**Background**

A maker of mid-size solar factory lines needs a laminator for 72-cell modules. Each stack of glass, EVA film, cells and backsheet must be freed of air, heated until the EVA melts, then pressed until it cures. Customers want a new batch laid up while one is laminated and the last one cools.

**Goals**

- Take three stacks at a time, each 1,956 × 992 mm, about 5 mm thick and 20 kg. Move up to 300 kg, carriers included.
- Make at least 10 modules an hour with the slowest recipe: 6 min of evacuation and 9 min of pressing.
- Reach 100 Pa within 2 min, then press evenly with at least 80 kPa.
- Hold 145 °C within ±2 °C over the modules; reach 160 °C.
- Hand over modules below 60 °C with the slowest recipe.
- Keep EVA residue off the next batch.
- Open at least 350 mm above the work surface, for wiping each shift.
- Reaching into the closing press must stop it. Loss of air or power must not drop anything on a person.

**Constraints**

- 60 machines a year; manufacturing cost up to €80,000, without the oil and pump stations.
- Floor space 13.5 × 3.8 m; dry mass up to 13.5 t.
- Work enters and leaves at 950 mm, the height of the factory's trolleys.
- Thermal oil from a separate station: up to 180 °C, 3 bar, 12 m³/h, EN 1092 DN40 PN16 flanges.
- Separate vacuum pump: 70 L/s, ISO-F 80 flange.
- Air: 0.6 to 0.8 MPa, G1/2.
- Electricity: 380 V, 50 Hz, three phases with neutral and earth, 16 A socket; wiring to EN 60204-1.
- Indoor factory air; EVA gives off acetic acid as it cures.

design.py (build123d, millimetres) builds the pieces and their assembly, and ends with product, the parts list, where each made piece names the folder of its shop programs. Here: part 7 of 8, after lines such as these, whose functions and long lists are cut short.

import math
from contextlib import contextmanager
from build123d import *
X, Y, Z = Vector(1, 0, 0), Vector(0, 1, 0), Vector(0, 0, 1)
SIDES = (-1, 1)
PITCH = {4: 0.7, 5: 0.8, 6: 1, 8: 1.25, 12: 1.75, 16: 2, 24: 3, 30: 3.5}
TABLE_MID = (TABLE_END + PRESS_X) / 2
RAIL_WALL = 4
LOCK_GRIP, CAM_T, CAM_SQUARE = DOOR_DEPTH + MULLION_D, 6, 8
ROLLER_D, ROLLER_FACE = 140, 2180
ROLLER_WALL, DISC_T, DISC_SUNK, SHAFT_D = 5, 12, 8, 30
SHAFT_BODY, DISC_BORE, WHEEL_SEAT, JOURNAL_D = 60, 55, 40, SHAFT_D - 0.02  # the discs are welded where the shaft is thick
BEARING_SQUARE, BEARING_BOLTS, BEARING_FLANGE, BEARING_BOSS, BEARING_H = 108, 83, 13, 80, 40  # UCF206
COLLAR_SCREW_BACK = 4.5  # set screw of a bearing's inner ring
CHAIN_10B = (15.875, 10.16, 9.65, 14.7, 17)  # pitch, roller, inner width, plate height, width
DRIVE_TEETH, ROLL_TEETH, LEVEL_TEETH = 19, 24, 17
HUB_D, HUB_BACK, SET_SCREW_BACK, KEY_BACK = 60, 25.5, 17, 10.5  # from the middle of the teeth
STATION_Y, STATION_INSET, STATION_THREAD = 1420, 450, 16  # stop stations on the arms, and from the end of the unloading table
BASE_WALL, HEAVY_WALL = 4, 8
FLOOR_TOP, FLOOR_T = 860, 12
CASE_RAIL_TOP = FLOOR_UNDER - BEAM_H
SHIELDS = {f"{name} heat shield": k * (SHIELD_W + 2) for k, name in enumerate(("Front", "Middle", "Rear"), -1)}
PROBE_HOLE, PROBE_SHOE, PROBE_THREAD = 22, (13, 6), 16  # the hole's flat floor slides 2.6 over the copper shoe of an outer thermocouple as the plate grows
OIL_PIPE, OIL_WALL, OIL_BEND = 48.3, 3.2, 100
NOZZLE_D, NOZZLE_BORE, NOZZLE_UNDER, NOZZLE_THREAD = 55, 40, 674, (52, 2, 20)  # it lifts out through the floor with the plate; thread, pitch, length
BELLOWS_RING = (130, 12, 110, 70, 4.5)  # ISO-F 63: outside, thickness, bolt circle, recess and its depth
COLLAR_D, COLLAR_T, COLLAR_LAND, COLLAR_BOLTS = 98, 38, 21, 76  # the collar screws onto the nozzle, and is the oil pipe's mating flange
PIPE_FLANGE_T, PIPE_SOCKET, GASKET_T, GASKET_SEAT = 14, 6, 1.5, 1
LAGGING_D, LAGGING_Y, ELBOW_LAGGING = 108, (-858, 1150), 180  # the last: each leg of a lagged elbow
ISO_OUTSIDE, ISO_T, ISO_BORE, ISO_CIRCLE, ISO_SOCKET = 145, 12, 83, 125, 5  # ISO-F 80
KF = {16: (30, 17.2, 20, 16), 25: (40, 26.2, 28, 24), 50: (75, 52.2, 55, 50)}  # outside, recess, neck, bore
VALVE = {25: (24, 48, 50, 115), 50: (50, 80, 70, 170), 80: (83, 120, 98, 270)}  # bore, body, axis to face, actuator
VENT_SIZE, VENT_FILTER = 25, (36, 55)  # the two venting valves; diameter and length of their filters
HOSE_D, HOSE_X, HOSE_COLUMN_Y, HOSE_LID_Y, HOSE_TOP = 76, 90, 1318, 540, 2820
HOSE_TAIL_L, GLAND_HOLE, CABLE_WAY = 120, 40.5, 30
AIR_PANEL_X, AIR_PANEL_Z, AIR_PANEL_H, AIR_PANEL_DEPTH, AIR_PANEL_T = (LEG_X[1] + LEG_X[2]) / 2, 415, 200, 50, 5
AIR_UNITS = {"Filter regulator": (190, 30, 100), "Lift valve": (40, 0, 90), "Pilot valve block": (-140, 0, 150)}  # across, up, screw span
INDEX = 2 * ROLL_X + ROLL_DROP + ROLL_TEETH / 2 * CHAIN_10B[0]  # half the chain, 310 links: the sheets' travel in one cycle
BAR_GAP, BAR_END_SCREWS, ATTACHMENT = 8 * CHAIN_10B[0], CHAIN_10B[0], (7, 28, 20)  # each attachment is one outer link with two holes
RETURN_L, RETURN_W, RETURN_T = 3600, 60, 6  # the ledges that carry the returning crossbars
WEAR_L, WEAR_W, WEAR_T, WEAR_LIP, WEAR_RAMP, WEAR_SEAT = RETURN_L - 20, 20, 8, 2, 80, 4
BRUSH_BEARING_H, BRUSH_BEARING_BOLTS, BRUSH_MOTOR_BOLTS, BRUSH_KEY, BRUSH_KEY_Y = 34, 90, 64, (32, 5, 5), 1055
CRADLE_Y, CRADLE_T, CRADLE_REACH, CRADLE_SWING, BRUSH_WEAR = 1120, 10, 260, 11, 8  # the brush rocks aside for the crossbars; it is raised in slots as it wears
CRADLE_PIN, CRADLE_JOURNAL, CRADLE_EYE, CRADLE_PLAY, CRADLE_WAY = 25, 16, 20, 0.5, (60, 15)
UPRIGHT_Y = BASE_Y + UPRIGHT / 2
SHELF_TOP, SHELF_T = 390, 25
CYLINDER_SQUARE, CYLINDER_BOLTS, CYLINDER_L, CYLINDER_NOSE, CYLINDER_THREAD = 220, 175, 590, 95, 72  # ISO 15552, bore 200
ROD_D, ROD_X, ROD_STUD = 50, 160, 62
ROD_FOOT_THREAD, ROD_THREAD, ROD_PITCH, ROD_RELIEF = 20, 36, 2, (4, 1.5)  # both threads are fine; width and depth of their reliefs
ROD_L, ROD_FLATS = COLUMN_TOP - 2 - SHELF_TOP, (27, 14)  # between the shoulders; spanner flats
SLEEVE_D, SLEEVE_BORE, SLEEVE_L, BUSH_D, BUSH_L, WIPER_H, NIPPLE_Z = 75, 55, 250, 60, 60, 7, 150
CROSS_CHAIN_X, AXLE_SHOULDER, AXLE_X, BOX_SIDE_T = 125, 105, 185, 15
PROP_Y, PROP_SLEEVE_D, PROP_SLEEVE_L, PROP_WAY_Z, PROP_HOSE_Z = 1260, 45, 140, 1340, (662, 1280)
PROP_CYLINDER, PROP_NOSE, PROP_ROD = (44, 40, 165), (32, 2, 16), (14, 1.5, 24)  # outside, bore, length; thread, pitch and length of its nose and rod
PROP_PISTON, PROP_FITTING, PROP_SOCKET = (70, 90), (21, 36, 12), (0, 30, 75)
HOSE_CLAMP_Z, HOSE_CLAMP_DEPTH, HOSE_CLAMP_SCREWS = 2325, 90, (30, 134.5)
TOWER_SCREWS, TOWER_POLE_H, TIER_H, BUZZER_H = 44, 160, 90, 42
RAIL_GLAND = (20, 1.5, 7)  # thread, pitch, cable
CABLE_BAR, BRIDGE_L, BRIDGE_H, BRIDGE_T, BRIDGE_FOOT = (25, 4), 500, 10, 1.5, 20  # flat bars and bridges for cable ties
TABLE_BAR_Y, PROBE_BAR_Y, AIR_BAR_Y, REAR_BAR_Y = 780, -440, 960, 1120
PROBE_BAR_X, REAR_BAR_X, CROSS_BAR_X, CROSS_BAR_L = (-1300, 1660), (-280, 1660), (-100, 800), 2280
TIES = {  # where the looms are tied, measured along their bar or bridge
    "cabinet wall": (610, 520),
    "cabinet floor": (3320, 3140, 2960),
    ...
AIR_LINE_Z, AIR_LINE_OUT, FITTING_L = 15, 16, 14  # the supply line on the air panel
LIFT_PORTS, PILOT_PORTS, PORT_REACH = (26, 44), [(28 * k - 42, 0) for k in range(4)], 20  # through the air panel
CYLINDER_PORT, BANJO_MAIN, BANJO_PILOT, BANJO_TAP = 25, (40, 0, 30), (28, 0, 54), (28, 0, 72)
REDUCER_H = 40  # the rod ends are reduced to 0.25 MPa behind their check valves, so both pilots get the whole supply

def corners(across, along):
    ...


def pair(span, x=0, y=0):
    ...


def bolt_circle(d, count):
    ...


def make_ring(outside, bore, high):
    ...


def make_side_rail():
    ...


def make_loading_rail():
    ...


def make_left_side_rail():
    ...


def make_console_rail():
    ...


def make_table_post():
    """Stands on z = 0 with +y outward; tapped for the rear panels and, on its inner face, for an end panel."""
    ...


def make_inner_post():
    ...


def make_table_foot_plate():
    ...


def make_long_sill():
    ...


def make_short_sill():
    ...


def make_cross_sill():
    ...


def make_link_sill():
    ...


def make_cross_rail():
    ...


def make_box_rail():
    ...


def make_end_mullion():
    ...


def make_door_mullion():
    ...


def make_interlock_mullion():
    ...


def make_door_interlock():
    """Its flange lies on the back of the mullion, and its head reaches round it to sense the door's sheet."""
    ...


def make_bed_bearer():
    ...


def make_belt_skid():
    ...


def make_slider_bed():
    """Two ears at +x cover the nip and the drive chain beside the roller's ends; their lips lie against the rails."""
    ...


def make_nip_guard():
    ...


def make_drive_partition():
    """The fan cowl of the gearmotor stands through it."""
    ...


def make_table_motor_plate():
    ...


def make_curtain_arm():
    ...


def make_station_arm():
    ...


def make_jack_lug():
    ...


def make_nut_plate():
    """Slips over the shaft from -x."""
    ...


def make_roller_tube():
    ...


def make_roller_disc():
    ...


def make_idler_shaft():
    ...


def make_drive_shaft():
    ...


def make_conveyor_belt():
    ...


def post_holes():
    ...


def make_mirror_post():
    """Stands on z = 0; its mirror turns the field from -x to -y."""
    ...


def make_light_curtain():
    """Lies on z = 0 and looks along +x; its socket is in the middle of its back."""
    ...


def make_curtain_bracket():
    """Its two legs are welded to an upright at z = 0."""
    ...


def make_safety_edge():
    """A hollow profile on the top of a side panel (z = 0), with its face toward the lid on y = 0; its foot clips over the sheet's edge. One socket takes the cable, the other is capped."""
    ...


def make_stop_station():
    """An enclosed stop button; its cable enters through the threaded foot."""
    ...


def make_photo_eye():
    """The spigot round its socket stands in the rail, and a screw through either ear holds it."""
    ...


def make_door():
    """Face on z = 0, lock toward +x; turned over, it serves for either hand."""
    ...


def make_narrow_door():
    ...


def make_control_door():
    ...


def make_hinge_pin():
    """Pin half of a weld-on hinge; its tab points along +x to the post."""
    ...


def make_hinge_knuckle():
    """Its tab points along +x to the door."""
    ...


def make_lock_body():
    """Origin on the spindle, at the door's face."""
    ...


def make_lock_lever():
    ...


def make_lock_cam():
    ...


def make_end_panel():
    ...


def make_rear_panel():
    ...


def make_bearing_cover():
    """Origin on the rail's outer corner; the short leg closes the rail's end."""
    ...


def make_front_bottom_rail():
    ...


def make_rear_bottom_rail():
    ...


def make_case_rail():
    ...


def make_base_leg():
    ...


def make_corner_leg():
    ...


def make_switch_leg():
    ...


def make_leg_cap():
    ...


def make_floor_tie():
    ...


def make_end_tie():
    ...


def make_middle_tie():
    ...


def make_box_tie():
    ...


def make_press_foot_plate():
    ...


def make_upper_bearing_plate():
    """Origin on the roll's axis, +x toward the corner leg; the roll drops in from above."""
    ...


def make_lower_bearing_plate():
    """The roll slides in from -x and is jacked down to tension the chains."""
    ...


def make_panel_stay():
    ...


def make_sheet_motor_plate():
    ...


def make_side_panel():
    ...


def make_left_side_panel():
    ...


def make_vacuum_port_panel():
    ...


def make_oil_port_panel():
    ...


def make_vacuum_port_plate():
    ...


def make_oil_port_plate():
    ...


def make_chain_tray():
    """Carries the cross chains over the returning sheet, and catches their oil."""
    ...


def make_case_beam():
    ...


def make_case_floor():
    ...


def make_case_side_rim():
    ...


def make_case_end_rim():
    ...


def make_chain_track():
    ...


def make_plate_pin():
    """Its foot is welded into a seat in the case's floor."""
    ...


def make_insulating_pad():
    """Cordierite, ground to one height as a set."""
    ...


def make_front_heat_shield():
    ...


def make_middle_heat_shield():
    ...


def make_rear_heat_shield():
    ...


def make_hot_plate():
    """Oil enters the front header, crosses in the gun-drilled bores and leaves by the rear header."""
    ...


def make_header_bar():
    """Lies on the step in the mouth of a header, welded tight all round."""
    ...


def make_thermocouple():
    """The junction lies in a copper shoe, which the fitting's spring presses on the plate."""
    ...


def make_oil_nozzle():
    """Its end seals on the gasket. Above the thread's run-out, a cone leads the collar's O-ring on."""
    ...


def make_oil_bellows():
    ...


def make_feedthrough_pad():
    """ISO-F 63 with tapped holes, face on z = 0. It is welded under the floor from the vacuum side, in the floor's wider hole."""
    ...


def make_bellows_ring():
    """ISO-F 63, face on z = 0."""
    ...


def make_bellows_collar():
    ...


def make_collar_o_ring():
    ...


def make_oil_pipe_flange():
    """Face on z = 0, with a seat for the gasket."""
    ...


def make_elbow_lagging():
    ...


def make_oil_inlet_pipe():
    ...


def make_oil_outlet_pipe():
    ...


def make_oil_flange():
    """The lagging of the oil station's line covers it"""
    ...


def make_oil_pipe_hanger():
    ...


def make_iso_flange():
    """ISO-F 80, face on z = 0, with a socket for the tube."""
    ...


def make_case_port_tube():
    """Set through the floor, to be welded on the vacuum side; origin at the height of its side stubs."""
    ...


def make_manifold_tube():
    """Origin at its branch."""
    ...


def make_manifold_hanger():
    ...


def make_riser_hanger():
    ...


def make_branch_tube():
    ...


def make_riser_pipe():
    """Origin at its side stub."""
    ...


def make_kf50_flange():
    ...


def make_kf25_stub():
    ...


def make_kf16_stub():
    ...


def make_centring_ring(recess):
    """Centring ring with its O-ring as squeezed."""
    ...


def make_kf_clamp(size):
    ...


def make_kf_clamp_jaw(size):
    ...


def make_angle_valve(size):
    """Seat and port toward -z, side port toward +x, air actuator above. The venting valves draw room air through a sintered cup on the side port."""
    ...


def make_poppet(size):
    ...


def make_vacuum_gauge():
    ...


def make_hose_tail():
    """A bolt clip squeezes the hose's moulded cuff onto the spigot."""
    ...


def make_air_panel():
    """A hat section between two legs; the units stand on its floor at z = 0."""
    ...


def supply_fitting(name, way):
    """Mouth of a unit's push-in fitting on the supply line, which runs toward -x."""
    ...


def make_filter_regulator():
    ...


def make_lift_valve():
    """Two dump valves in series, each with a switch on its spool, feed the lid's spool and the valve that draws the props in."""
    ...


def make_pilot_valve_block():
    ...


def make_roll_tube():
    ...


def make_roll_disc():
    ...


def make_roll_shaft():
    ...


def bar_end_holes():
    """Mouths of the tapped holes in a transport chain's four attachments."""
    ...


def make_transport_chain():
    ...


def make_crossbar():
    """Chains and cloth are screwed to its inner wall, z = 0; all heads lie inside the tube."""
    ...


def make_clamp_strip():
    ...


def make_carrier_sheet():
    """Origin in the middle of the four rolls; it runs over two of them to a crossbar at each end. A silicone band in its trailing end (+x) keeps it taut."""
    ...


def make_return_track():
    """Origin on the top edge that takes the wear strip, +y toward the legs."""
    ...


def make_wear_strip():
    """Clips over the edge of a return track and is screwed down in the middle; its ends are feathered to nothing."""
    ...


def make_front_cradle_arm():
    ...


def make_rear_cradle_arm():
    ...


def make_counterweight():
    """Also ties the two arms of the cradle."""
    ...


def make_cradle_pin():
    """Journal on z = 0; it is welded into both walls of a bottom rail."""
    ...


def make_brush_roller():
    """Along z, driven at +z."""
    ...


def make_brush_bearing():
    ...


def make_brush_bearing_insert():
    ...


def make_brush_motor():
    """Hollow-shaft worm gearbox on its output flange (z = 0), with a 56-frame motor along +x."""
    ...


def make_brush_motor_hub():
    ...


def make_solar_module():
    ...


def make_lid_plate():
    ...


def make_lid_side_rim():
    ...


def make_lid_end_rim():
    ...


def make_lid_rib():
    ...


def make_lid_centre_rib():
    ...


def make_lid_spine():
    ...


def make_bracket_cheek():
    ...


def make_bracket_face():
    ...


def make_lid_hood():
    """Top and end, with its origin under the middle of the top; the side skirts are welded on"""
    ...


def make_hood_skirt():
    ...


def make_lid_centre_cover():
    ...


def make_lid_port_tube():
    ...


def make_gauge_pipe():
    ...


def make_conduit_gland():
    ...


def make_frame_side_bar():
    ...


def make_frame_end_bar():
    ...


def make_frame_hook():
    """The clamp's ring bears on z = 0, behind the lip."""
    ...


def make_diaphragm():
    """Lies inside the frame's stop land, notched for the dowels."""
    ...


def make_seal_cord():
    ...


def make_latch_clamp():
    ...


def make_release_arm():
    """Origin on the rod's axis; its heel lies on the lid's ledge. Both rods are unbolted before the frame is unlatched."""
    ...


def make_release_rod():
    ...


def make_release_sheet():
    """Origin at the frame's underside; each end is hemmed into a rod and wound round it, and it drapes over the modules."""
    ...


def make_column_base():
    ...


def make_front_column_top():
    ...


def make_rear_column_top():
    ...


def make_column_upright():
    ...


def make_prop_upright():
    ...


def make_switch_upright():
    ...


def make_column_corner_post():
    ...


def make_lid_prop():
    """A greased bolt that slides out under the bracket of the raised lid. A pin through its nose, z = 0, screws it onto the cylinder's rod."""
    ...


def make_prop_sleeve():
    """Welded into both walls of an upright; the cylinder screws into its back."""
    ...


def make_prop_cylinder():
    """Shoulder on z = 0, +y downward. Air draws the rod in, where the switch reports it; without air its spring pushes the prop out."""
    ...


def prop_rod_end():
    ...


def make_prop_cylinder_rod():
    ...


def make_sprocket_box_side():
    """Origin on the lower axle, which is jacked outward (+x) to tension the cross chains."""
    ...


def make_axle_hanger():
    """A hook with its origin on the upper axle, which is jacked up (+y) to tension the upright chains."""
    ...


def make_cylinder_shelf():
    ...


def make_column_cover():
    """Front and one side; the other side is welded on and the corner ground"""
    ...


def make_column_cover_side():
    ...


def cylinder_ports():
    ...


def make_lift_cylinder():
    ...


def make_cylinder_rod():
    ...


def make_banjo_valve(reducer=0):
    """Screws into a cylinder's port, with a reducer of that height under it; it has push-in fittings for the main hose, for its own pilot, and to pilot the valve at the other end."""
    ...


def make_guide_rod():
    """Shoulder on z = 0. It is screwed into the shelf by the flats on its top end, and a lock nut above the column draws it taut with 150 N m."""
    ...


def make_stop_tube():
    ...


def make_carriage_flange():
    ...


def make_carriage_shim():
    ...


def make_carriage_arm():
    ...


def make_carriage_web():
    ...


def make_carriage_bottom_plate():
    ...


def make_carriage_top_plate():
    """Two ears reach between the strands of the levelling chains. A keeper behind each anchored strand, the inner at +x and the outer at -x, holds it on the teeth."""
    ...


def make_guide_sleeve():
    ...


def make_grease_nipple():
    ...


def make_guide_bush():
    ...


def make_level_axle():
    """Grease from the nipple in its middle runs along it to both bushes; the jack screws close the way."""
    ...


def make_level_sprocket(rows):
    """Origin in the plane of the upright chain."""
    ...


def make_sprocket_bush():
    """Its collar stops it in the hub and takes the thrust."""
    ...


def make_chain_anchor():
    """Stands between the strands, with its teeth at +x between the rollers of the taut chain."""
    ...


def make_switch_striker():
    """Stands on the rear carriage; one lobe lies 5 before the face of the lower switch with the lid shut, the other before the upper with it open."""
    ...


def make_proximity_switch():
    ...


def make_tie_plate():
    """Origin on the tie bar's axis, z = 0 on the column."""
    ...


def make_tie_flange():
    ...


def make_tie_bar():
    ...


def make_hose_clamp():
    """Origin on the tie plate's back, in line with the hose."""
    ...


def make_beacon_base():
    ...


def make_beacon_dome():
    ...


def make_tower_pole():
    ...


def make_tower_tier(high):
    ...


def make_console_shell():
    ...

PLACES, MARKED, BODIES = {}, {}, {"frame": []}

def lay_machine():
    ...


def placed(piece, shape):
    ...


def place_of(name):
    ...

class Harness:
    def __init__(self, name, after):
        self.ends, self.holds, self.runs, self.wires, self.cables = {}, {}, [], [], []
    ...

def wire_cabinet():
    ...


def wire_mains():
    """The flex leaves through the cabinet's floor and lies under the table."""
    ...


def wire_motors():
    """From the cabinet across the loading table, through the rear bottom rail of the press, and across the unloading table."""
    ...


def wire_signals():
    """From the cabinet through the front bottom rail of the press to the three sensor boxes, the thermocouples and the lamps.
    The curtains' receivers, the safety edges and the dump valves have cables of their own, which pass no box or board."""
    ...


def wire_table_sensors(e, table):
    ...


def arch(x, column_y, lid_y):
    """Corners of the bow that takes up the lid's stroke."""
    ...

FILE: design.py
def lay_air_hoses():
    main, pilot = (12, 8), (6, 4)
    for size, (source, unit) in zip((main, pilot), zip(AIR_UNITS, list(AIR_UNITS)[1:])):
        h = Harness(f"{unit} supply", "Pilot valve block-1")
        h.run(h.unit_end("from", f"{source}-1", "fitting", supply_fitting(source, -1), -X), h.unit_end("to", f"{unit}-1", "fitting", supply_fitting(unit, 1), X))
        h.hose(size, "from", "to")

    h = Harness("Air hoses", "@rear column")
    y, z, top = AIR_BAR_Y, CASE_RAIL_TOP - CABLE_BAR[1] - 17, CASE_RAIL_TOP + CABLE_BAR[1]
    ties = h.ties("Rear cable bar", X, *((x, y, z if k else z + 9) for k, x in enumerate(TIES["air trunk"])))
    h.run(*ties, cover="ties")
    for unit, ports, tie in (("Lift valve", corners(*LIFT_PORTS) + pair(LIFT_PORTS[0]), ties[1]), ("Pilot valve block", PILOT_PORTS, ties[0])):
        x = place_of(f"{unit}-1").origin.X
        fork = h.hold((x, y + 70, AIR_PANEL_Z), Y)
        h.run(fork, (x, y, AIR_PANEL_Z), (x, y, h.free_from(tie).Z), tie, bend=70, cover="ties")
        for k, port in enumerate(ports, 1):
            name = h.unit_end(f"{unit} {k}", f"{unit}-1", "fitting", (*port, -PORT_REACH), -Z)
            h.run(name, h.free_from(name) - 30 * Y, h.free_from(fork) + 30 * Y, fork)
    lift_x, valve_x = CROSS_BAR_X
    cross = h.ties("Cross cable bar", Y, *((lift_x, tie_y, top + 12) for tie_y in TIES["lift hoses"]))
    forks = [h.hold((lift_x, s * 1220, top + 25), Y) for s in SIDES]
    h.run(ties[-1], (0, y, z), (-50, 860, top + 12), (lift_x, 780, top + 12), *cross, forks[0])
    h.run(ties[-1], (0, y, z), (-50, 1040, top + 16), (lift_x, 1110, top + 20), forks[1])
    for k, (s, side, fork) in enumerate(zip(SIDES, ("Front", "Rear"), forks)):
        checks, rise = {"cap": f"Pilot check valve-{k + 1}", "rod": f"Reducing check valve-{k + 1}"}, {"cap": 0 * Z, "rod": REDUCER_H * Z}
        for n, (end, other) in enumerate((("cap", "rod"), ("rod", "cap"))):
            name = h.unit_end(f"{side} {end} end", checks[end], "fitting", rise[end] + BANJO_MAIN, X)
            h.run(name, h.ahead(name, 100), h.free_from(fork) + 100 * s * Y, fork)
            h.hose(main, f"Lift valve {1 + 2 * k + n}", name)
            link = Harness(f"{side} {end} end pilot", "@rear column")
            ends = link.unit_end("tapping", checks[other], "fitting", rise[other] + BANJO_TAP, X), link.unit_end("pilot", checks[end], "fitting", rise[end] + BANJO_PILOT, X)
            link.run(ends[0], *(link.ahead(name, 30 + 25 * n) for name in ends), ends[1])
            link.hose(pilot, *ends)
        port, (low, high) = h.free_from(h.unit_end(f"{side} prop", f"Prop cylinder-{k + 1}", "fitting", PROP_FITTING, Y)), PROP_HOSE_Z
        across = [(160, 1255, low), (160, UPRIGHT_Y, low)] if s > 0 else [(lift_x - 20, -UPRIGHT_Y, low)]
        inside = h.hold((port.X, s * UPRIGHT_Y, low + 100), Z)
        h.run(fork, (lift_x, s * 1255, low + 12), *across, (port.X, s * UPRIGHT_Y, low), inside, bend=32, cover="braid")
        h.run(inside, (port.X, s * UPRIGHT_Y, high), (port.X, port.Y, high), f"{side} prop", bend=32)
        h.hose(pilot, f"Lift valve {5 + k}", f"{side} prop")
    under = h.ties("Cross cable bar", Y, *((valve_x, tie_y, CASE_RAIL_TOP - 6) for tie_y in TIES["pilot hoses"]))
    h.run(ties[2], (valve_x, y, z), *under)
    valves = ((80, 1, under[-1], [(valve_x, 120, 630)]), (50, 1, ties[4], [(200, y, z), (HOSE_X, 580, 600)]), (25, 1, ties[3], [(400, y + 20, z)]), (25, 2, under[-1], [(valve_x, 140, 630), (580, 140, 630)]))
    for k, (size, number, tie, way) in enumerate(valves, 1):
        name = h.unit_end(f"valve {k}", f"DN{size} valve-{number}", "fitting", (0, 0, VALVE[size][3] + FITTING_L), Z)
        h.run(tie, *way, h.ahead(name, 45), name, bend=40)
        h.hose(pilot, f"Pilot valve block {k}", name)


def lay_vacuum_hose():
    h = Harness("Vacuum hose", "Hose clamp-1")
    riser, lid = (h.unit_end(tail, tail, "fitting", (0, 0, HOSE_TAIL_L), Z) for tail in ("Hose tail-1", "Hose tail-2"))
    h.run(riser, h.hold((HOSE_X, HOSE_COLUMN_Y, HOSE_CLAMP_Z), Z, by="Hose clamp-1"), *arch(HOSE_X, HOSE_COLUMN_Y, HOSE_LID_Y), lid, bend=HOSE_TOP)
    h.cables.append({"kind": f"black wire-reinforced vacuum hose {HOSE_D}x63", "d": HOSE_D, "from": riser, "to": lid})


def lay_harnesses():
    wire_mains()
    wire_cabinet()
    wire_motors()
    wire_signals()
    wire_table_sensors(1, "loading")
    wire_table_sensors(-1, "unloading")
    lay_air_hoses()
    lay_vacuum_hose()


# ======== What each piece is ========
WHITE, GREY, DARK = "#f6f5ec paint", "#8e8e9a paint", "#3c3c42 paint"
S235, S355, DC01, STAINLESS = "mild steel S235", "structural steel S355", "steel DC01", "stainless steel 304"

MADE = [
    (S235, GREY, ["Side rail", "Console rail", "Table post", "Inner post", "Table foot plate", "Long sill", "Short sill", "Cross sill", "Link sill", "Cross rail", "End mullion",
                  "Door mullion", "Interlock mullion", "Bed bearer", "Table motor plate", "Curtain arm", "Jack lug", "Station arm", "Left side rail", "Box rail", "Table cable bar", "Nip guard",
                  "Loading rail"]),
    (DC01, WHITE, ["Door", "Narrow door", "Control door", "Rear panel", "Bearing cover", "Side panel", "Vacuum port panel", "Oil port panel", "Lid hood", "Lid centre cover",
                   "Hood skirt", "Column cover", "Column cover side", "Console shell", "Console back", "Console cheek", "End panel", "Left side panel", "Vacuum port plate", "Oil port plate"]),
    (DC01, GREY, ["Control cabinet", "Cabinet floor", "Cabinet roof", "Tie bridge", "Cable channel", "Drive partition"]),
    (S235, WHITE, ["Front bottom rail", "Rear bottom rail", "Case rail", "Base leg", "Corner leg", "Switch leg", "Leg cap", "Floor tie", "End tie", "Middle tie", "Press foot plate", "Upper bearing plate",
                   "Lower bearing plate", "Panel stay", "Sheet motor plate", "Air panel", "Oil pipe hanger", "Column base", "Front column top", "Rear column top", "Column upright",
                   "Switch upright", "Column corner post", "Sprocket box side", "Axle hanger", "Cylinder shelf", "Stop tube", "Tie plate", "Tie flange", "Tie bar", "Box tie", "Return track",
                   "Prop upright", "Chain tray", "Curtain bracket"]),
    (S235, GREY, ["Carriage flange", "Carriage arm", "Carriage web", "Carriage bottom plate", "Carriage top plate", "Guide sleeve", "Switch striker", "Case beam", "Release arm",
                  "Oil inlet pipe", "Oil outlet pipe", "Oil flange", "Oil pipe flange", "Probe cable bar", "Rear cable bar", "Cross cable bar", "Front cradle arm", "Rear cradle arm", "Counterweight"]),
    (S355, WHITE, ["Lid rib", "Lid centre rib", "Lid spine", "Bracket cheek", "Bracket face", "Prop sleeve"]),
    (S355, "steel", ["Case floor", "Case side rim", "Case end rim", "Chain track", "Plate pin", "Lid plate", "Lid side rim", "Lid end rim", "Frame side bar", "Frame end bar", "Frame hook",
                     "Header bar", "Oil nozzle", "Feedthrough pad"]),
    ("pressure vessel steel P355", "steel", ["Hot plate"]),
    (S355, "steel", ["Drive shaft", "Idler shaft", "Roll shaft", "Cradle pin"]),
    (S355, DARK, ["Roller tube", "Roller disc", "Roll tube", "Roll disc"]),
    (S235, "zinc steel", ["Nut plate", "Carriage shim"]),
    (STAINLESS, "stainless steel", ["Slider bed", "ISO flange", "Case port tube", "Manifold tube", "Manifold hanger", "Branch tube", "Riser pipe", "KF50 flange", "KF25 stub", "KF16 stub",
                                    "Lid port tube", "Gauge pipe", "Oil bellows", "Bellows ring", "Bellows collar", "Crossbar", "Clamp strip", "Riser hanger", "Belt skid"]),
    ("galvanised steel DX51D", "zinc steel", ["Power plate", "Logic plate", "Cable tray"]),
    ("steel C45", "chrome", ["Guide rod"]),
    ("steel C45", "blackened steel", ["Level axle", "Chain anchor"]),
    ("alloy steel 42CrMo4", "blackened steel", ["Lid prop"]),
    ("aluminium 5052-H32", "aluminium", list(SHIELDS)),
    ("bronze CuSn12", "bronze", ["Guide bush", "Sprocket bush"]),
    ("aluminium 6061-T6", "aluminium", ["Release rod"]),
    ("ceramic C410", "#e2dcc8 plastic", ["Insulating pad"]),
    ("silicone", "#4a4a4e rubber", ["Diaphragm"]),
    ("FR4", "green plastic", ["Valve driver board"]),
]

STANDARD = {"Bolt": "ISO4017", "Cap screw": "ISO4762", "Button screw": "ISO7380", "Set screw": "ISO4026", "Nut": "ISO4032", "Thin nut": "ISO4035", "Lock nut": "ISO7040",
            "Washer": "ISO7089", "Standoff": "STANDOFF"}


def threads(male, d, mouths, run, pitch=None):
    return [{"male": male, "d": d, "pitch": pitch or PITCH[d], "from": Vector(p), "to": Vector(p) + run} for p in mouths]


def bought(name, finish, material, grams=None, **more):
    return {"bought": name, "finish": finish, "material": material, **({"grams": grams} if grams else {}), **more}


def bought_units():
    steel, alloy, iron, plastic = "steel C45", "aluminium A380", "cast iron", "PC-ABS V0"
    bearing, small_bearing = "flange ball bearing unit UCF206", "flange ball bearing unit UCFL204"
    gearmotor, brush_motor = "worm gear motor size 63, 40:1, 380 V 750 W", "hollow-shaft worm gear motor size 30, 15:1, 380 V 90 W"
    cylinder, hinge, lock = "air cylinder ISO 15552, bore 200, stroke 410", "weld-on hinge 12 x 76", "lever cam lock 30 x 116 with detent, opened by key"
    beacon, tower, isolator = "red beacon 24 V 10 W", "signal tower with buzzer 24 V 5 W", "door-mounted main isolator 3-pole 400 V 25 A"
    prop_cylinder = "round air cylinder, bore 40, stroke 50, spring extended, non-rotating rod, with position switch 24 V"
    port = threads(True, 26.44, [(0, 0, 0)], -14 * Z, 1.814)
    pilot = threads(True, 22, [(0, 0, 0)], -16 * Z, 1.5)
    set_screw = threads(False, 8, [(0, HUB_D / 2, -SET_SCREW_BACK)], (SHAFT_D - HUB_D) / 2 * Y)
    valve_holes = [t for way in (-Z, X) for t in threads(False, 8, [Plane(VALVE[80][2] * way, Y, -way).from_local_coords(q) for q in bolt_circle(ISO_CIRCLE, 8)], -ISO_T * way)]
    units = {
        "Levelling foot M16": bought("levelling foot M16, pad 80, with lock nut", "zinc steel", steel, threads=threads(True, 16, [(0, 0, 18)], 67 * Z)),
        "Levelling foot M24": bought("levelling foot M24, pad 100, with lock nut", "zinc steel", steel, threads=threads(True, 24, [(0, 0, 26)], 59 * Z)),
        "Key 8x7x25": bought("parallel key DIN 6885 A 8x7x25", "steel", steel),
        "Key 12x8x25": bought("parallel key DIN 6885 A 12x8x25", "steel", steel),
        "Key 5x5x32": bought("parallel key DIN 6885 A 5x5x32", "steel", steel),
        "Bearing housing": bought(bearing, "#28405e paint", iron, 800),
        "Bearing insert": bought(bearing, "steel", "bearing steel 100Cr6", 310, threads=threads(False, 6, [(-22.4, 0, BEARING_H - COLLAR_SCREW_BACK)], 7.4 * X)),
        "Brush bearing": bought(small_bearing, "#28405e paint", iron, 300),
        "Brush bearing insert": bought(small_bearing, "steel", "bearing steel 100Cr6", 150, threads=threads(False, 6, [(-14.9, 0, BRUSH_BEARING_H - COLLAR_SCREW_BACK)], 4.9 * X)),
        "Gearmotor": bought(gearmotor, "#35618f paint", alloy, 15500),
        "Gearmotor shaft": bought(gearmotor, "steel", steel, 1100),
        "Brush motor": bought(brush_motor, "#35618f paint", alloy, 4200, threads=threads(False, 8, pair(BRUSH_MOTOR_BOLTS), 12 * Z)),
        "Brush motor hub": bought(brush_motor, "steel", steel, 330),
        "Brush roller": bought("nylon brush roller 140 x 2000 on a steel core", "#d9d2b0 plastic", "PA6", 14000),
        "Cradle bush": bought("sintered bronze bush 16 x 20 x 10", "bronze", "sintered bronze"),
        "Dowel 10x40": bought("hardened locating dowel 10 p6 x 40 with bullet nose", "steel", "bearing steel 100Cr6"),
        "Wear strip": bought(f"UHMW-PE wear strip, clip profile for {RETURN_T} mm flat bar, {WEAR_L} long", "#2f7d4a plastic", "UHMW-PE"),
        "Flange bolt M8x20": bought("hexagon flange bolt DIN 6921 M8x20 8.8", "zinc steel", "bolt steel 23MnB4", threads=threads(True, 8, [(0, 0, 0)], -20 * Z)),
        "Mains plug": bought("mains plug IEC 60309, 3P+N+PE, 400 V 16 A", "#b8241c plastic", "PA6 V0", 170),
        "Drive sprocket": bought("sprocket 10B-1, 19 teeth, bore 30 keyed", "blackened steel", steel, threads=set_screw),
        "Roller sprocket": bought("sprocket 10B-1, 19 teeth, bore 40 keyed", "blackened steel", steel, threads=threads(False, 8, [(0, HUB_D / 2, -SET_SCREW_BACK)], (WHEEL_SEAT - HUB_D) / 2 * Y)),
        "Transport sprocket": bought("sprocket 10B-1, 24 teeth, bore 30 keyed", "blackened steel", steel, threads=set_screw),
        "Upper level sprocket": bought("sprocket 12B-1, 17 teeth, bore 36 H7", "blackened steel", steel),
        "Lower level sprocket": bought("double sprocket for two 12B-1 chains, 17 teeth, bore 36 H7", "blackened steel", steel),
        "Table drive chain": bought("roller chain 10B-1, 111 links", "blackened steel", steel, 1650),
        "Sheet drive chain": bought("roller chain 10B-1, 99 links", "blackened steel", steel, 1470),
        "Transport chain": bought("roller chain 10B-1, 620 links, four two-hole attachments on outer links", "blackened steel", steel, 9400,
                                  threads=[t for p in bar_end_holes() for t in threads(False, 5, [p], math.copysign(ATTACHMENT[0], -p[0]) * X)]),
        "Upright chain": bought("roller chain 12B-1, 217 links", "blackened steel", steel, 4800),
        "Cross chain": bought("roller chain 12B-1, 353 links", "blackened steel", steel, 7800),
        "Conveyor belt": bought("conveyor belt, silicone-faced fabric for 180 C, 2160 x 3, spliced endless", "#0b3a28 plastic", "silicone", 58000),
        "Carrier sheet": bought("PTFE glass cloth 2200 x 0.25 with feathered edges, carrier length, with a sewn-in silicone stretch band", "#4b3a2c plastic", "fabric", 5300),
        "Release sheet": bought("PTFE glass cloth 2100 x 0.25 with feathered edges, release length", "#38322c plastic", "fabric", 4700),
        "Seal cord": bought("silicone O-ring cord 12, 40 Shore A, vulcanised to a frame 3764 x 2264", "#b4492e rubber", "silicone"),
        "Latch clamp": bought("vertical latch toggle clamp, 4.5 kN", "zinc steel", S235, 280),
        "Solar module": bought("72-cell module lay-up 1956 x 992", "#17254f plastic", "glass", 20000, prop=True),
        "Lift cylinder": bought(cylinder, "aluminium", alloy, 18500, threads=threads(False, 16, corners(CYLINDER_BOLTS, CYLINDER_BOLTS), 24 * Z)
                                + threads(False, 26.44, cylinder_ports(), 18 * Y, 1.814)),
        "Cylinder rod": bought(cylinder, "chrome", steel, 9500, threads=threads(True, ROD_THREAD, [(0, 0, CYLINDER_L + CYLINDER_NOSE)], CYLINDER_THREAD * Z, 2)),
        "Pilot check valve": bought("pilot-operated check valve with throttle and pilot tapping G3/4", "aluminium", alloy, 330, threads=port),
        "Reducing check valve": bought("pilot-operated check valve with throttle and pilot tapping G3/4, on a reducer to 0.25 MPa with free return", "aluminium", alloy, 520, threads=port),
        "Prop cylinder": bought(prop_cylinder, "aluminium", alloy, 620, threads=threads(True, PROP_NOSE[0], [(0, 0, 0)], -PROP_NOSE[2] * Z, PROP_NOSE[1])),
        "Prop cylinder rod": bought(prop_cylinder, "chrome", steel, 210, threads=threads(True, PROP_ROD[0], [(0, 0, prop_rod_end())], PROP_ROD[2] * Z, PROP_ROD[1])),
        "Sensor box": bought("junction box, eight M12 sockets wired to screw terminals, 24 V", "#d8b020 plastic", plastic, 280),
        "Tie mount": bought("weld-on cable tie mount 60 x 12", "steel", DC01),
        "Earth stud": bought("weld-on earth stud M6 with collar and nut", "copper", S235),
        "Grommet": bought("rubber grommet for a hole of 20 in a wall of 4", "black rubber", "rubber EPDM"),
        "Upright grommet": bought(f"rubber grommet for a hole of 20 in a wall of {HEAVY_WALL}", "black rubber", "rubber EPDM"),
        "Cover grommet": bought("rubber grommet for a hole of 20 in a wall of 1.5", "black rubber", "silicone"),
        "Slot grommet": bought("oval rubber grommet 120 x 36 for a wall of 4", "black rubber", "rubber EPDM"),
        "Mains gland": bought("snap-in cable gland, size 20", "#8a8f94 plastic", "PA6"),
        "Power gland": bought("snap-in cable gland, size 40, insert for 6 cables", "#8a8f94 plastic", "PA6"),
        "Signal gland": bought("snap-in cable gland, size 50, insert for 18 cables", "#8a8f94 plastic", "PA6"),
        "Rail gland": bought("cable gland M20 x 1.5", "#8a8f94 plastic", "PA6", threads=threads(True, RAIL_GLAND[0], [(0, 0, 0)], -BASE_WALL * Z, RAIL_GLAND[1])),
        "Rod wiper": bought("NBR rod wiper 50 x 60 x 7", "black rubber", "rubber NBR"),
        "Grease nipple": bought("grease nipple DIN 71412 A M6", "zinc steel", steel, threads=threads(True, 6, [(0, 0, 0)], -5.5 * Z)),
        "Hose clamp": bought("twin hose clamp 76 and 42", "black plastic", "PP", threads=threads(False, 5, [(x - HOSE_X, 0, 0) for x in HOSE_CLAMP_SCREWS], 28 * Y)),
        "Hinge pin": bought(hinge, GREY, S235),
        "Hinge knuckle": bought(hinge, GREY, S235),
        "Lock body": bought(lock, "#77777a plastic", "PA6-GF30", 70),
        "Lock lever": bought(lock, "#55555a paint", "zinc", 110, threads=threads(False, 5, [(0, 0, 0.2 - LOCK_GRIP - CAM_T)], 11.8 * Z)),
        "Lock cam": bought("cam 59 for a square of 8, with captive screw M5", "zinc steel", S355, threads=threads(True, 5, [(0, 0, CAM_T)], -10 * Z)),
        "Mirror post": bought("deflecting mirror post 45 x 45 x 415 with adjustable mirror", DARK, "aluminium 6063-T6", 800, threads=threads(False, 5, post_holes(), 14 * Z)),
        "Stop station": bought("enclosed emergency stop button on an M16 foot, two contacts, 24 V", "#c0201c plastic", plastic, 90, threads=threads(True, STATION_THREAD, [(0, 0, 0)], -RAIL_WALL * Z)),
        "Curtain emitter": bought("safety light curtain emitter 24 V 3 W, field 300, resolution 14, range 12 m, on swivel feet", DARK, "aluminium 6063-T6", 400),
        "Curtain receiver": bought("safety light curtain receiver 24 V 3 W, field 300, resolution 14, range 12 m, on swivel feet", DARK, "aluminium 6063-T6", 400),
        "Safety edge": bought("clip-on safety edge 25 x 40 x 1820, silicone, sensitive on top and sides, 8k2 end resistor, 24 V", "#f0efe6 rubber", "silicone", 900),
        "Photo eye": bought("through-beam photoelectric sensor 24 V 0.5 W", "black plastic", plastic, 40),
        "Proximity switch": bought("flat inductive proximity switch, range 8, 24 V 0.3 W", "black plastic", plastic, 60),
        "Door interlock": bought("inductive safety switch with flange, 24 V 0.7 W", "#d8b020 plastic", plastic, 110),
        "Thermocouple": bought("type J thermocouple 3 mm with sprung copper shoe and M16 vacuum fitting", "stainless steel", STAINLESS, 100, threads=threads(True, PROBE_THREAD, [(0, 0, 0)], FLOOR_T * Z)),
        "Pipe lagging": bought("mineral wool pipe shell 48 x 30, foil faced", "aluminium", "felt", 2200),
        "Elbow lagging": bought("glass fibre lagging tape, wound 30 thick, foil faced", "aluminium", "felt", 350),
        "Collar O-ring": bought("FKM O-ring 54 x 3", "black rubber", "rubber FKM"),
        "Oil gasket": bought("reinforced graphite gasket 52 x 40 x 1.5", "#3a3a3c plastic", "graphite"),
        "ISO63 ring": bought("ISO 63 centring ring with FKM O-ring", "black rubber", "aluminium 6061-T6"),
        "ISO80 ring": bought("ISO 80 centring ring with FKM O-ring", "black rubber", "aluminium 6061-T6"),
        "Vacuum gauge": bought("vacuum gauge KF16, 10 Pa to 100 kPa, 24 V 1 W", "#55555a plastic", STAINLESS, 130),
        "Hose tail": bought("KF50 hose tail with rubber cuff", "black rubber", "aluminium 6061-T6", 380),
        "Conduit gland": bought("conduit gland M40", "black plastic", "PA6", threads=threads(True, 40, [(0, 0, 0)], -12 * Z, 1.5)),
        "Gland nut": bought("lock nut M40 x 1.5", "black plastic", "PA6", threads=threads(False, 40, [(0, 0, 0)], 7 * Z, 1.5)),
        "Filter regulator": bought("air filter regulator G1/2 with automatic drain", "#c9c9c4 paint", alloy, 900, threads=threads(False, 20.955, [(0, 0, 122)], -16 * Z, 1.814)),
        "Lift valve": bought("solenoid valve block G1/2: two monitored dump valves, a 5/3 valve with exhaust centre and a 3/2 valve, 24 V 16 W", "aluminium", alloy, 1900),
        "Pilot valve block": bought("block of four 3/2 solenoid valves, 24 V 10 W", "aluminium", alloy, 900),
        "Beacon base": bought(beacon, "#ece8dc plastic", plastic, 250),
        "Beacon dome": bought(beacon, "#a50f24 plastic", "PC", 150),
        "Tower pole": bought(tower, "#9a9a98 plastic", alloy, 260),
        "Green lamp": bought(tower, "#1c6b3c plastic", "PC", 70),
        "Red lamp": bought(tower, "#a51c24 plastic", "PC", 70),
        "Tower buzzer": bought(tower, "#3a2628 plastic", plastic, 50),
        "Touch screen": bought("touch screen 10 inch, 24 V 10 W", "#a9a9a4 plastic", plastic, 1100),
        "Temperature controller": bought("PID temperature controller 96 x 96, 24 V 5 W", "#6a6464 plastic", plastic, 300),
        "Pilot lamp": bought("pilot lamp 22 mm, 24 V 0.5 W", "#d0662c plastic", "PC", 25, threads=pilot),
        "Start button": bought("green push button 22 mm, 24 V", "#1c8a3c plastic", plastic, 30, threads=pilot),
        "Reset button": bought("black push button 22 mm, 24 V", "black plastic", plastic, 30, threads=pilot),
        "Stop button": bought("emergency stop button 22 mm, two contacts, 24 V", "#c0201c plastic", plastic, 50, threads=pilot),
        "Selector switch": bought("hand-auto selector switch 22 mm, 24 V", "black plastic", plastic, 60, threads=pilot),
        "Isolator handle": bought(isolator, "#55523a plastic", plastic, 70, threads=pilot),
        "Isolator block": bought("contact block for the main isolator", "#8a8a8a plastic", plastic, 130, threads=threads(False, 22, [(0, 0, 0)], 16 * Z, 1.5)),
        "Pilot nut": bought("mounting nut M22 x 1.5", "black plastic", "PA6", threads=threads(False, 22, [(0, 0, 0)], 8 * Z, 1.5)),
        "DIN rail": bought("DIN rail 35 x 7.5 x 520", "zinc steel", DC01),
        "Short DIN rail": bought("DIN rail 35 x 7.5 x 370", "zinc steel", DC01),
        "Wiring duct": bought("slotted wiring duct 36 x 60", "#8a8f94 plastic", "PVC"),
    }
    for size, grams in ((25, 700), (50, 2000), (80, 6500)):
        name = f"vacuum angle valve DN{size} with air cylinder, spring closed" + ", sintered inlet filter" * (size == VENT_SIZE)
        units[f"DN{size} valve"] = bought(name, "aluminium", "aluminium 6061-T6", grams, **({} if size in KF else {"threads": valve_holes}))
        units[f"DN{size} poppet"] = bought(name, "stainless steel", STAINLESS)
    for size in KF:
        units[f"KF{size} ring"] = bought(f"KF{size} centring ring with FKM O-ring", "black rubber", "aluminium 6061-T6")
        units[f"KF{size} clamp"] = units[f"KF{size} clamp jaw"] = bought(f"KF{size} hinged clamp", "aluminium", alloy)
    for piece, (name, grams) in {
        "Main breaker": ("circuit breaker 3-pole 400 V C16", 360),
        "Control breaker": ("circuit breaker 2-pole 230 V C6", 240),
        "Motor breaker": ("motor circuit breaker 400 V", 280),
        "Contactor": ("contactor 3-pole 12 A, coil 24 V 4 W", 480),
        "Inverter": ("frequency inverter 380 V 750 W", 1200),
        "Power terminals": ("row of 13 terminals 6 mm2", 220),
        "Power supply": ("power supply 220 V to 24 V 240 W", 1000),
        "PLC": ("PLC, 16 inputs and 24 outputs, 24 V 8 W", 550),
        "Analogue module": ("analogue and thermocouple input module 24 V 2 W", 180),
        "Safety relay": ("configurable safety relay for stop buttons, light curtains, safety edges and doors, four pulse-tested outputs, 24 V 7 W", 700),
        "Temperature limiter": ("safety temperature limiter 24 V 2 W", 160),
        "Signal terminals": ("row of 70 terminals 2.5 mm2, eight with a 3 A fuse", 600),
    }.items():
        units[piece] = bought(name, "#45484c plastic" if piece in ("Inverter", "PLC", "Analogue module") else "#d4d4cf plastic", plastic, grams)
    return units


def piece_list():
    pieces = {name: {"folder": name.lower().replace(" ", "_"), "material": material, "finish": finish} for material, finish, names in MADE for name in names}
    pieces["Column cover"]["inside"] = "black paint"
    pieces["Guide rod"]["threads"] = [*threads(True, ROD_FOOT_THREAD, [(0, 0, 0)], (1 - SHELF_T) * Z, ROD_PITCH), *threads(True, ROD_THREAD, [(0, 0, ROD_L)], ROD_STUD * Z, ROD_PITCH)]
    pieces["Cylinder shelf"]["threads"] = threads(False, ROD_FOOT_THREAD, pair(2 * ROD_X), SHELF_T * Z, ROD_PITCH)
    pieces["Oil nozzle"]["threads"] = threads(True, NOZZLE_THREAD[0], [(0, 0, 0)], NOZZLE_THREAD[2] * Z, NOZZLE_THREAD[1])
    pieces["Bellows collar"]["threads"] = threads(False, NOZZLE_THREAD[0], [(0, 0, 0)], (COLLAR_T - COLLAR_LAND) * Z, NOZZLE_THREAD[1])
    for name in PLACES:
        kind, _, size = name.rpartition(" ")
        if kind in STANDARD and name not in pieces:
            pieces[name] = {"bought": f"{STANDARD[kind]} {size}", **({"finish": "zinc steel"} if kind == "Button screw" else {})}
    for name in ("Thin nut M36", "Lock nut M36"):
        pieces[name]["bought"] += f"x{ROD_PITCH}"
    return pieces | bought_units()


def conveyed(travel):
    """Where motors and modules stand when the sheets have gone so far."""
    loaded, unloaded = max(travel + TABLE_MID - INDEX, 0), min(travel, TABLE_MID)
    belts = {f"{table} motor": math.degrees(2 * way / ROLLER_D) for table, way in (("loading", loaded), ("unloading", unloaded))}
    return {"sheet motor": 360 * travel / (ROLL_TEETH * CHAIN_10B[0]), "brush": 7200 * travel / INDEX, **belts, **{f"module {k}": unloaded for k in (1, 2, 3)}}


if __name__ == "__main__":
    lay_machine()
    lay_harnesses()
    assembly = Compound(children=[
        # Table frames
        *placed("Side rail", make_side_rail()),  # Side rail
        *placed("Loading rail", make_loading_rail()),  # Loading rail
        *placed("Left side rail", make_left_side_rail()),  # Left side rail
        *placed("Console rail", make_console_rail()),  # Console rail
        *placed("Table post", make_table_post()),  # Table post
        *placed("Inner post", make_inner_post()),  # Inner post
        *placed("Table foot plate", make_table_foot_plate()),  # Table foot plate
        *placed("Long sill", make_long_sill()),  # Long sill
        *placed("Short sill", make_short_sill()),  # Short sill
        *placed("Cross sill", make_cross_sill()),  # Cross sill
        *placed("Link sill", make_link_sill()),  # Link sill
        *placed("Cross rail", make_cross_rail()),  # Cross rail
        *placed("Box rail", make_box_rail()),  # Box rail
        *placed("End mullion", make_end_mullion()),  # End mullion
        *placed("Door mullion", make_door_mullion()),  # Door mullion
        *placed("Interlock mullion", make_interlock_mullion()),  # Interlock mullion
        *placed("Door interlock", make_door_interlock()),  # Door interlock
        *placed("Bed bearer", make_bed_bearer()),  # Bed bearer
        *placed("Belt skid", make_belt_skid()),  # Belt skid
        *placed("Slider bed", make_slider_bed()),  # Slider bed
        *placed("Nip guard", make_nip_guard()),  # Nip guard
        *placed("Drive partition", make_drive_partition()),  # Drive partition
        *placed("Table motor plate", make_table_motor_plate()),  # Table motor plate
        *placed("Curtain arm", make_curtain_arm()),  # Curtain arm
        *placed("Station arm", make_station_arm()),  # Station arm
        *placed("Jack lug", make_jack_lug()),  # Jack lug
        *placed("Nut plate", make_nut_plate()),  # Nut plate

        # Table conveyors
        *placed("Roller tube", make_roller_tube()),  # Roller tube
        *placed("Roller disc", make_roller_disc()),  # Roller disc
        *placed("Idler shaft", make_idler_shaft()),  # Idler shaft
        *placed("Drive shaft", make_drive_shaft()),  # Drive shaft
        *placed("Conveyor belt", make_conveyor_belt()),  # Conveyor belt
        *placed("Mirror post", make_mirror_post()),  # Mirror post
        *placed("Stop station", make_stop_station()),  # Stop station
        *placed("Curtain emitter", make_light_curtain()),  # Curtain emitter
        *placed("Curtain receiver", make_light_curtain()),  # Curtain receiver
        *placed("Curtain bracket", make_curtain_bracket()),  # Curtain bracket
        *placed("Safety edge", make_safety_edge()),  # Safety edge
        *placed("Photo eye", make_photo_eye()),

        # Table doors and covers
        *placed("Door", make_door()),  # Door
        *placed("Narrow door", make_narrow_door()),  # Narrow door
        *placed("Control door", make_control_door()),  # Control door
        *placed("Hinge pin", make_hinge_pin()),  # Hinge pin
        *placed("Hinge knuckle", make_hinge_knuckle()),  # Hinge knuckle
        *placed("Lock body", make_lock_body()),  # Lock body
        *placed("Lock lever", make_lock_lever()),  # Lock lever
        *placed("Lock cam", make_lock_cam()),  # Lock cam
        *placed("End panel", make_end_panel()),  # End panel
        *placed("Rear panel", make_rear_panel()),  # Rear panel
        *placed("Bearing cover", make_bearing_cover()),  # Bearing cover

        # Press base
        *placed("Front bottom rail", make_front_bottom_rail()),  # Front bottom rail
        *placed("Rear bottom rail", make_rear_bottom_rail()),  # Rear bottom rail
        *placed("Case rail", make_case_rail()),  # Case rail
        *placed("Base leg", make_base_leg()),  # Base leg
        *placed("Corner leg", make_corner_leg()),  # Corner leg
        *placed("Switch leg", make_switch_leg()),  # Switch leg
        *placed("Leg cap", make_leg_cap()),  # Leg cap
        *placed("Floor tie", make_floor_tie()),  # Floor tie
        *placed("End tie", make_end_tie()),  # End tie
        *placed("Middle tie", make_middle_tie()),  # Middle tie
        *placed("Box tie", make_box_tie()),  # Box tie
        *placed("Press foot plate", make_press_foot_plate()),  # Press foot plate
        *placed("Upper bearing plate", make_upper_bearing_plate()),  # Upper bearing plate
        *placed("Lower bearing plate", make_lower_bearing_plate()),  # Lower bearing plate
        *placed("Panel stay", make_panel_stay()),  # Panel stay
        *placed("Sheet motor plate", make_sheet_motor_plate()),  # Sheet motor plate
        *placed("Side panel", make_side_panel()),  # Side panel
        *placed("Left side panel", make_left_side_panel()),  # Left side panel
        *placed("Vacuum port panel", make_vacuum_port_panel()),  # Vacuum port panel
        *placed("Oil port panel", make_oil_port_panel()),  # Oil port panel
        *placed("Vacuum port plate", make_vacuum_port_plate()),  # Vacuum port plate
        *placed("Oil port plate", make_oil_port_plate()),  # Oil port plate
        *placed("Chain tray", make_chain_tray()),  # Chain tray

        # Lower case and hot plate
        *placed("Case beam", make_case_beam()),  # Case beam
        *placed("Case floor", make_case_floor()),  # Case floor
        *placed("Case side rim", make_case_side_rim()),  # Case side rim
        *placed("Case end rim", make_case_end_rim()),  # Case end rim
        *placed("Chain track", make_chain_track()),  # Chain track
        *placed("Plate pin", make_plate_pin()),  # Plate pin
        *placed("Insulating pad", make_insulating_pad()),  # Insulating pad
        *placed("Front heat shield", make_front_heat_shield()),  # Front heat shield
        *placed("Middle heat shield", make_middle_heat_shield()),  # Middle heat shield
        *placed("Rear heat shield", make_rear_heat_shield()),  # Rear heat shield
        *placed("Hot plate", make_hot_plate()),  # Hot plate
        *placed("Header bar", make_header_bar()),  # Header bar
        *placed("Thermocouple", make_thermocouple()),  # Thermocouple

        # Oil lines
        *placed("Oil nozzle", make_oil_nozzle()),  # Oil nozzle
        *placed("Oil bellows", make_oil_bellows()),  # Oil bellows
        *placed("Bellows ring", make_bellows_ring()),  # Bellows ring
        *placed("Bellows collar", make_bellows_collar()),  # Bellows collar
        *placed("Feedthrough pad", make_feedthrough_pad()),  # Feedthrough pad
        *placed("ISO63 ring", make_centring_ring(BELLOWS_RING[3])),  # ISO63 ring
        *placed("Collar O-ring", make_collar_o_ring()),  # Collar O-ring
        *placed("Oil pipe flange", make_oil_pipe_flange()),  # Oil pipe flange
        *placed("Oil gasket", make_ring(NOZZLE_THREAD[0], NOZZLE_BORE, GASKET_T)),  # Oil gasket
        *placed("Elbow lagging", make_elbow_lagging()),  # Elbow lagging
        *placed("Oil inlet pipe", make_oil_inlet_pipe()),  # Oil inlet pipe
        *placed("Oil outlet pipe", make_oil_outlet_pipe()),  # Oil outlet pipe
        *placed("Oil flange", make_oil_flange()),  # Oil flange
        *placed("Oil pipe hanger", make_oil_pipe_hanger()),  # Oil pipe hanger
        *placed("Pipe lagging", make_ring(LAGGING_D, OIL_PIPE - 0.3, LAGGING_Y[1] - LAGGING_Y[0])),  # Pipe lagging

        # Vacuum and air lines
        *placed("ISO flange", make_iso_flange()),  # ISO flange
        *placed("Case port tube", make_case_port_tube()),  # Case port tube
        *placed("Manifold tube", make_manifold_tube()),  # Manifold tube
        *placed("Manifold hanger", make_manifold_hanger()),  # Manifold hanger
        *placed("Riser hanger", make_riser_hanger()),  # Riser hanger
        *placed("Branch tube", make_branch_tube()),  # Branch tube
        *placed("Riser pipe", make_riser_pipe()),  # Riser pipe
        *placed("KF50 flange", make_kf50_flange()),  # KF50 flange
        *placed("KF25 stub", make_kf25_stub()),  # KF25 stub
        *placed("KF16 stub", make_kf16_stub()),  # KF16 stub
        *placed("ISO80 ring", make_centring_ring(ISO_BORE)),  # ISO80 ring
        *placed("KF16 ring", make_centring_ring(KF[16][1])),  # KF16 ring
        *placed("KF25 ring", make_centring_ring(KF[25][1])),  # KF25 ring
        *placed("KF50 ring", make_centring_ring(KF[50][1])),  # KF50 ring
        *placed("KF16 clamp", make_kf_clamp(16)),  # KF16 clamp
        *placed("KF25 clamp", make_kf_clamp(25)),  # KF25 clamp
        *placed("KF50 clamp", make_kf_clamp(50)),  # KF50 clamp
        *placed("KF16 clamp jaw", make_kf_clamp_jaw(16)),  # KF16 clamp jaw
        *placed("KF25 clamp jaw", make_kf_clamp_jaw(25)),  # KF25 clamp jaw
        *placed("KF50 clamp jaw", make_kf_clamp_jaw(50)),  # KF50 clamp jaw
        *placed("DN25 valve", make_angle_valve(25)),  # DN25 valve
        *placed("DN50 valve", make_angle_valve(50)),  # DN50 valve
        *placed("DN80 valve", make_angle_valve(80)),  # DN80 valve
        *placed("DN25 poppet", make_poppet(25)),  # DN25 poppet
        *placed("DN50 poppet", make_poppet(50)),  # DN50 poppet
        *placed("DN80 poppet", make_poppet(80)),  # DN80 poppet
        *placed("Vacuum gauge", make_vacuum_gauge()),  # Vacuum gauge
        *placed("Hose tail", make_hose_tail()),  # Hose tail
        *placed("Air panel", make_air_panel()),  # Air panel
        *placed("Filter regulator", make_filter_regulator()),  # Filter regulator
        *placed("Lift valve", make_lift_valve()),  # Lift valve
        *placed("Pilot valve block", make_pilot_valve_block()),  # Pilot valve block

        # Sheet transport
        *placed("Roll tube", make_roll_tube()),  # Roll tube
        *placed("Roll disc", make_roll_disc()),  # Roll disc
        *placed("Roll shaft", make_roll_shaft()),  # Roll shaft
        *placed("Transport chain", make_transport_chain()),  # Transport chain
        *placed("Crossbar", make_crossbar()),  # Crossbar
        *placed("Clamp strip", make_clamp_strip()),  # Clamp strip
        *placed("Carrier sheet", make_carrier_sheet()),  # Carrier sheet
        *placed("Return track", make_return_track()),  # Return track
        *placed("Wear strip", make_wear_strip()),  # Wear strip
        *placed("Front cradle arm", make_front_cradle_arm()),  # Front cradle arm
        *placed("Rear cradle arm", make_rear_cradle_arm()),  # Rear cradle arm
        *placed("Counterweight", make_counterweight()),  # Counterweight
        *placed("Cradle pin", make_cradle_pin()),  # Cradle pin
        *placed("Cradle bush", make_ring(CRADLE_EYE + 0.04, CRADLE_JOURNAL, CRADLE_T)),  # Cradle bush
        *placed("Brush roller", make_brush_roller()),  # Brush roller
        *placed("Brush bearing", make_brush_bearing()),  # Brush bearing
        *placed("Brush bearing insert", make_brush_bearing_insert()),  # Brush bearing insert
        *placed("Brush motor", make_brush_motor()),  # Brush motor
        *placed("Brush motor hub", make_brush_motor_hub()),  # Brush motor hub
        *placed("Solar module", make_solar_module()),  # Solar module

        # Lid
        *placed("Lid plate", make_lid_plate()),  # Lid plate
        *placed("Lid side rim", make_lid_side_rim()),  # Lid side rim
        *placed("Lid end rim", make_lid_end_rim()),  # Lid end rim
        *placed("Lid rib", make_lid_rib()),  # Lid rib
        *placed("Lid centre rib", make_lid_centre_rib()),  # Lid centre rib
        *placed("Lid spine", make_lid_spine()),  # Lid spine
        *placed("Bracket cheek", make_bracket_cheek()),  # Bracket cheek
        *placed("Bracket face", make_bracket_face()),  # Bracket face
        *placed("Lid hood", make_lid_hood()),  # Lid hood
        *placed("Hood skirt", make_hood_skirt()),  # Hood skirt
        *placed("Lid centre cover", make_lid_centre_cover()),  # Lid centre cover
        *placed("Lid port tube", make_lid_port_tube()),  # Lid port tube
        *placed("Gauge pipe", make_gauge_pipe()),  # Gauge pipe
        *placed("Conduit gland", make_conduit_gland()),  # Conduit gland
        *placed("Frame side bar", make_frame_side_bar()),  # Frame side bar
        *placed("Frame end bar", make_frame_end_bar()),  # Frame end bar
        *placed("Frame hook", make_frame_hook()),  # Frame hook
        *placed("Diaphragm", make_diaphragm()),  # Diaphragm
        *placed("Seal cord", make_seal_cord()),  # Seal cord
        *placed("Latch clamp", make_latch_clamp()),  # Latch clamp
        *placed("Release arm", make_release_arm()),  # Release arm
        *placed("Release rod", make_release_rod()),  # Release rod
        *placed("Release sheet", make_release_sheet()),  # Release sheet

        # Columns and lift
        *placed("Column base", make_column_base()),  # Column base
        *placed("Front column top", make_front_column_top()),  # Front column top
        *placed("Rear column top", make_rear_column_top()),  # Rear column top
        *placed("Column upright", make_column_upright()),  # Column upright
        *placed("Prop upright", make_prop_upright()),  # Prop upright
        *placed("Switch upright", make_switch_upright()),  # Switch upright
        *placed("Lid prop", make_lid_prop()),  # Lid prop

        *placed("Prop sleeve", make_prop_sleeve()),  # Prop sleeve
        *placed("Prop cylinder", make_prop_cylinder()),  # Prop cylinder
        *placed("Prop cylinder rod", make_prop_cylinder_rod()),  # Prop cylinder rod
        *placed("Column corner post", make_column_corner_post()),  # Column corner post
        *placed("Sprocket box side", make_sprocket_box_side()),  # Sprocket box side
        *placed("Axle hanger", make_axle_hanger()),  # Axle hanger
        *placed("Cylinder shelf", make_cylinder_shelf()),  # Cylinder shelf
        *placed("Column cover", make_column_cover()),  # Column cover
        *placed("Column cover side", make_column_cover_side()),  # Column cover side
        *placed("Lift cylinder", make_lift_cylinder()),  # Lift cylinder
        *placed("Cylinder rod", make_cylinder_rod()),  # Cylinder rod
        *placed("Pilot check valve", make_banjo_valve()),  # Pilot check valve
        *placed("Reducing check valve", make_banjo_valve(REDUCER_H)),  # Reducing check valve
        *placed("Guide rod", make_guide_rod()),  # Guide rod
        *placed("Stop tube", make_stop_tube()),  # Stop tube
        *placed("Carriage flange", make_carriage_flange()),  # Carriage flange
        *placed("Carriage shim", make_carriage_shim()),  # Carriage shim
        *placed("Carriage arm", make_carriage_arm()),  # Carriage arm
        *placed("Carriage web", make_carriage_web()),  # Carriage web
        *placed("Carriage bottom plate", make_carriage_bottom_plate()),  # Carriage bottom plate
        *placed("Carriage top plate", make_carriage_top_plate()),  # Carriage top plate
        *placed("Guide sleeve", make_guide_sleeve()),  # Guide sleeve
        *placed("Grease nipple", make_grease_nipple()),  # Grease nipple
        *placed("Guide bush", make_guide_bush()),  # Guide bush
        *placed("Rod wiper", make_ring(BUSH_D + 0.3, ROD_D - 0.4, WIPER_H)),  # Rod wiper
        *placed("Level axle", make_level_axle()),  # Level axle
        *placed("Lower level sprocket", make_level_sprocket([ROD_X, CROSS_CHAIN_X])),  # Lower level sprocket
        *placed("Upper level sprocket", make_level_sprocket([ROD_X])),  # Upper level sprocket
        *placed("Sprocket bush", make_sprocket_bush()),  # Sprocket bush
        *placed("Chain anchor", make_chain_anchor()),  # Chain anchor
        *placed("Switch striker", make_switch_striker()),  # Switch striker
        *placed("Proximity switch", make_proximity_switch()),  # Proximity switch
        *placed("Tie plate", make_tie_plate()),  # Tie plate
        *placed("Tie flange", make_tie_flange()),  # Tie flange
        *placed("Tie bar", make_tie_bar()),  # Tie bar
        *placed("Hose clamp", make_hose_clamp()),  # Hose clamp
        *placed("Beacon base", make_beacon_base()),  # Beacon base
        *placed("Beacon dome", make_beacon_dome()),  # Beacon dome
        *placed("Tower pole", make_tower_pole()),  # Tower pole
        *placed("Green lamp", make_tower_tier(TIER_H)),  # Green lamp
        *placed("Red lamp", make_tower_tier(TIER_H)),  # Red lamp
        *placed("Tower buzzer", make_tower_tier(BUZZER_H)),  # Tower buzzer

        # Console and control cabinet
        *placed("Console shell", make_console_shell()),  # Console shell
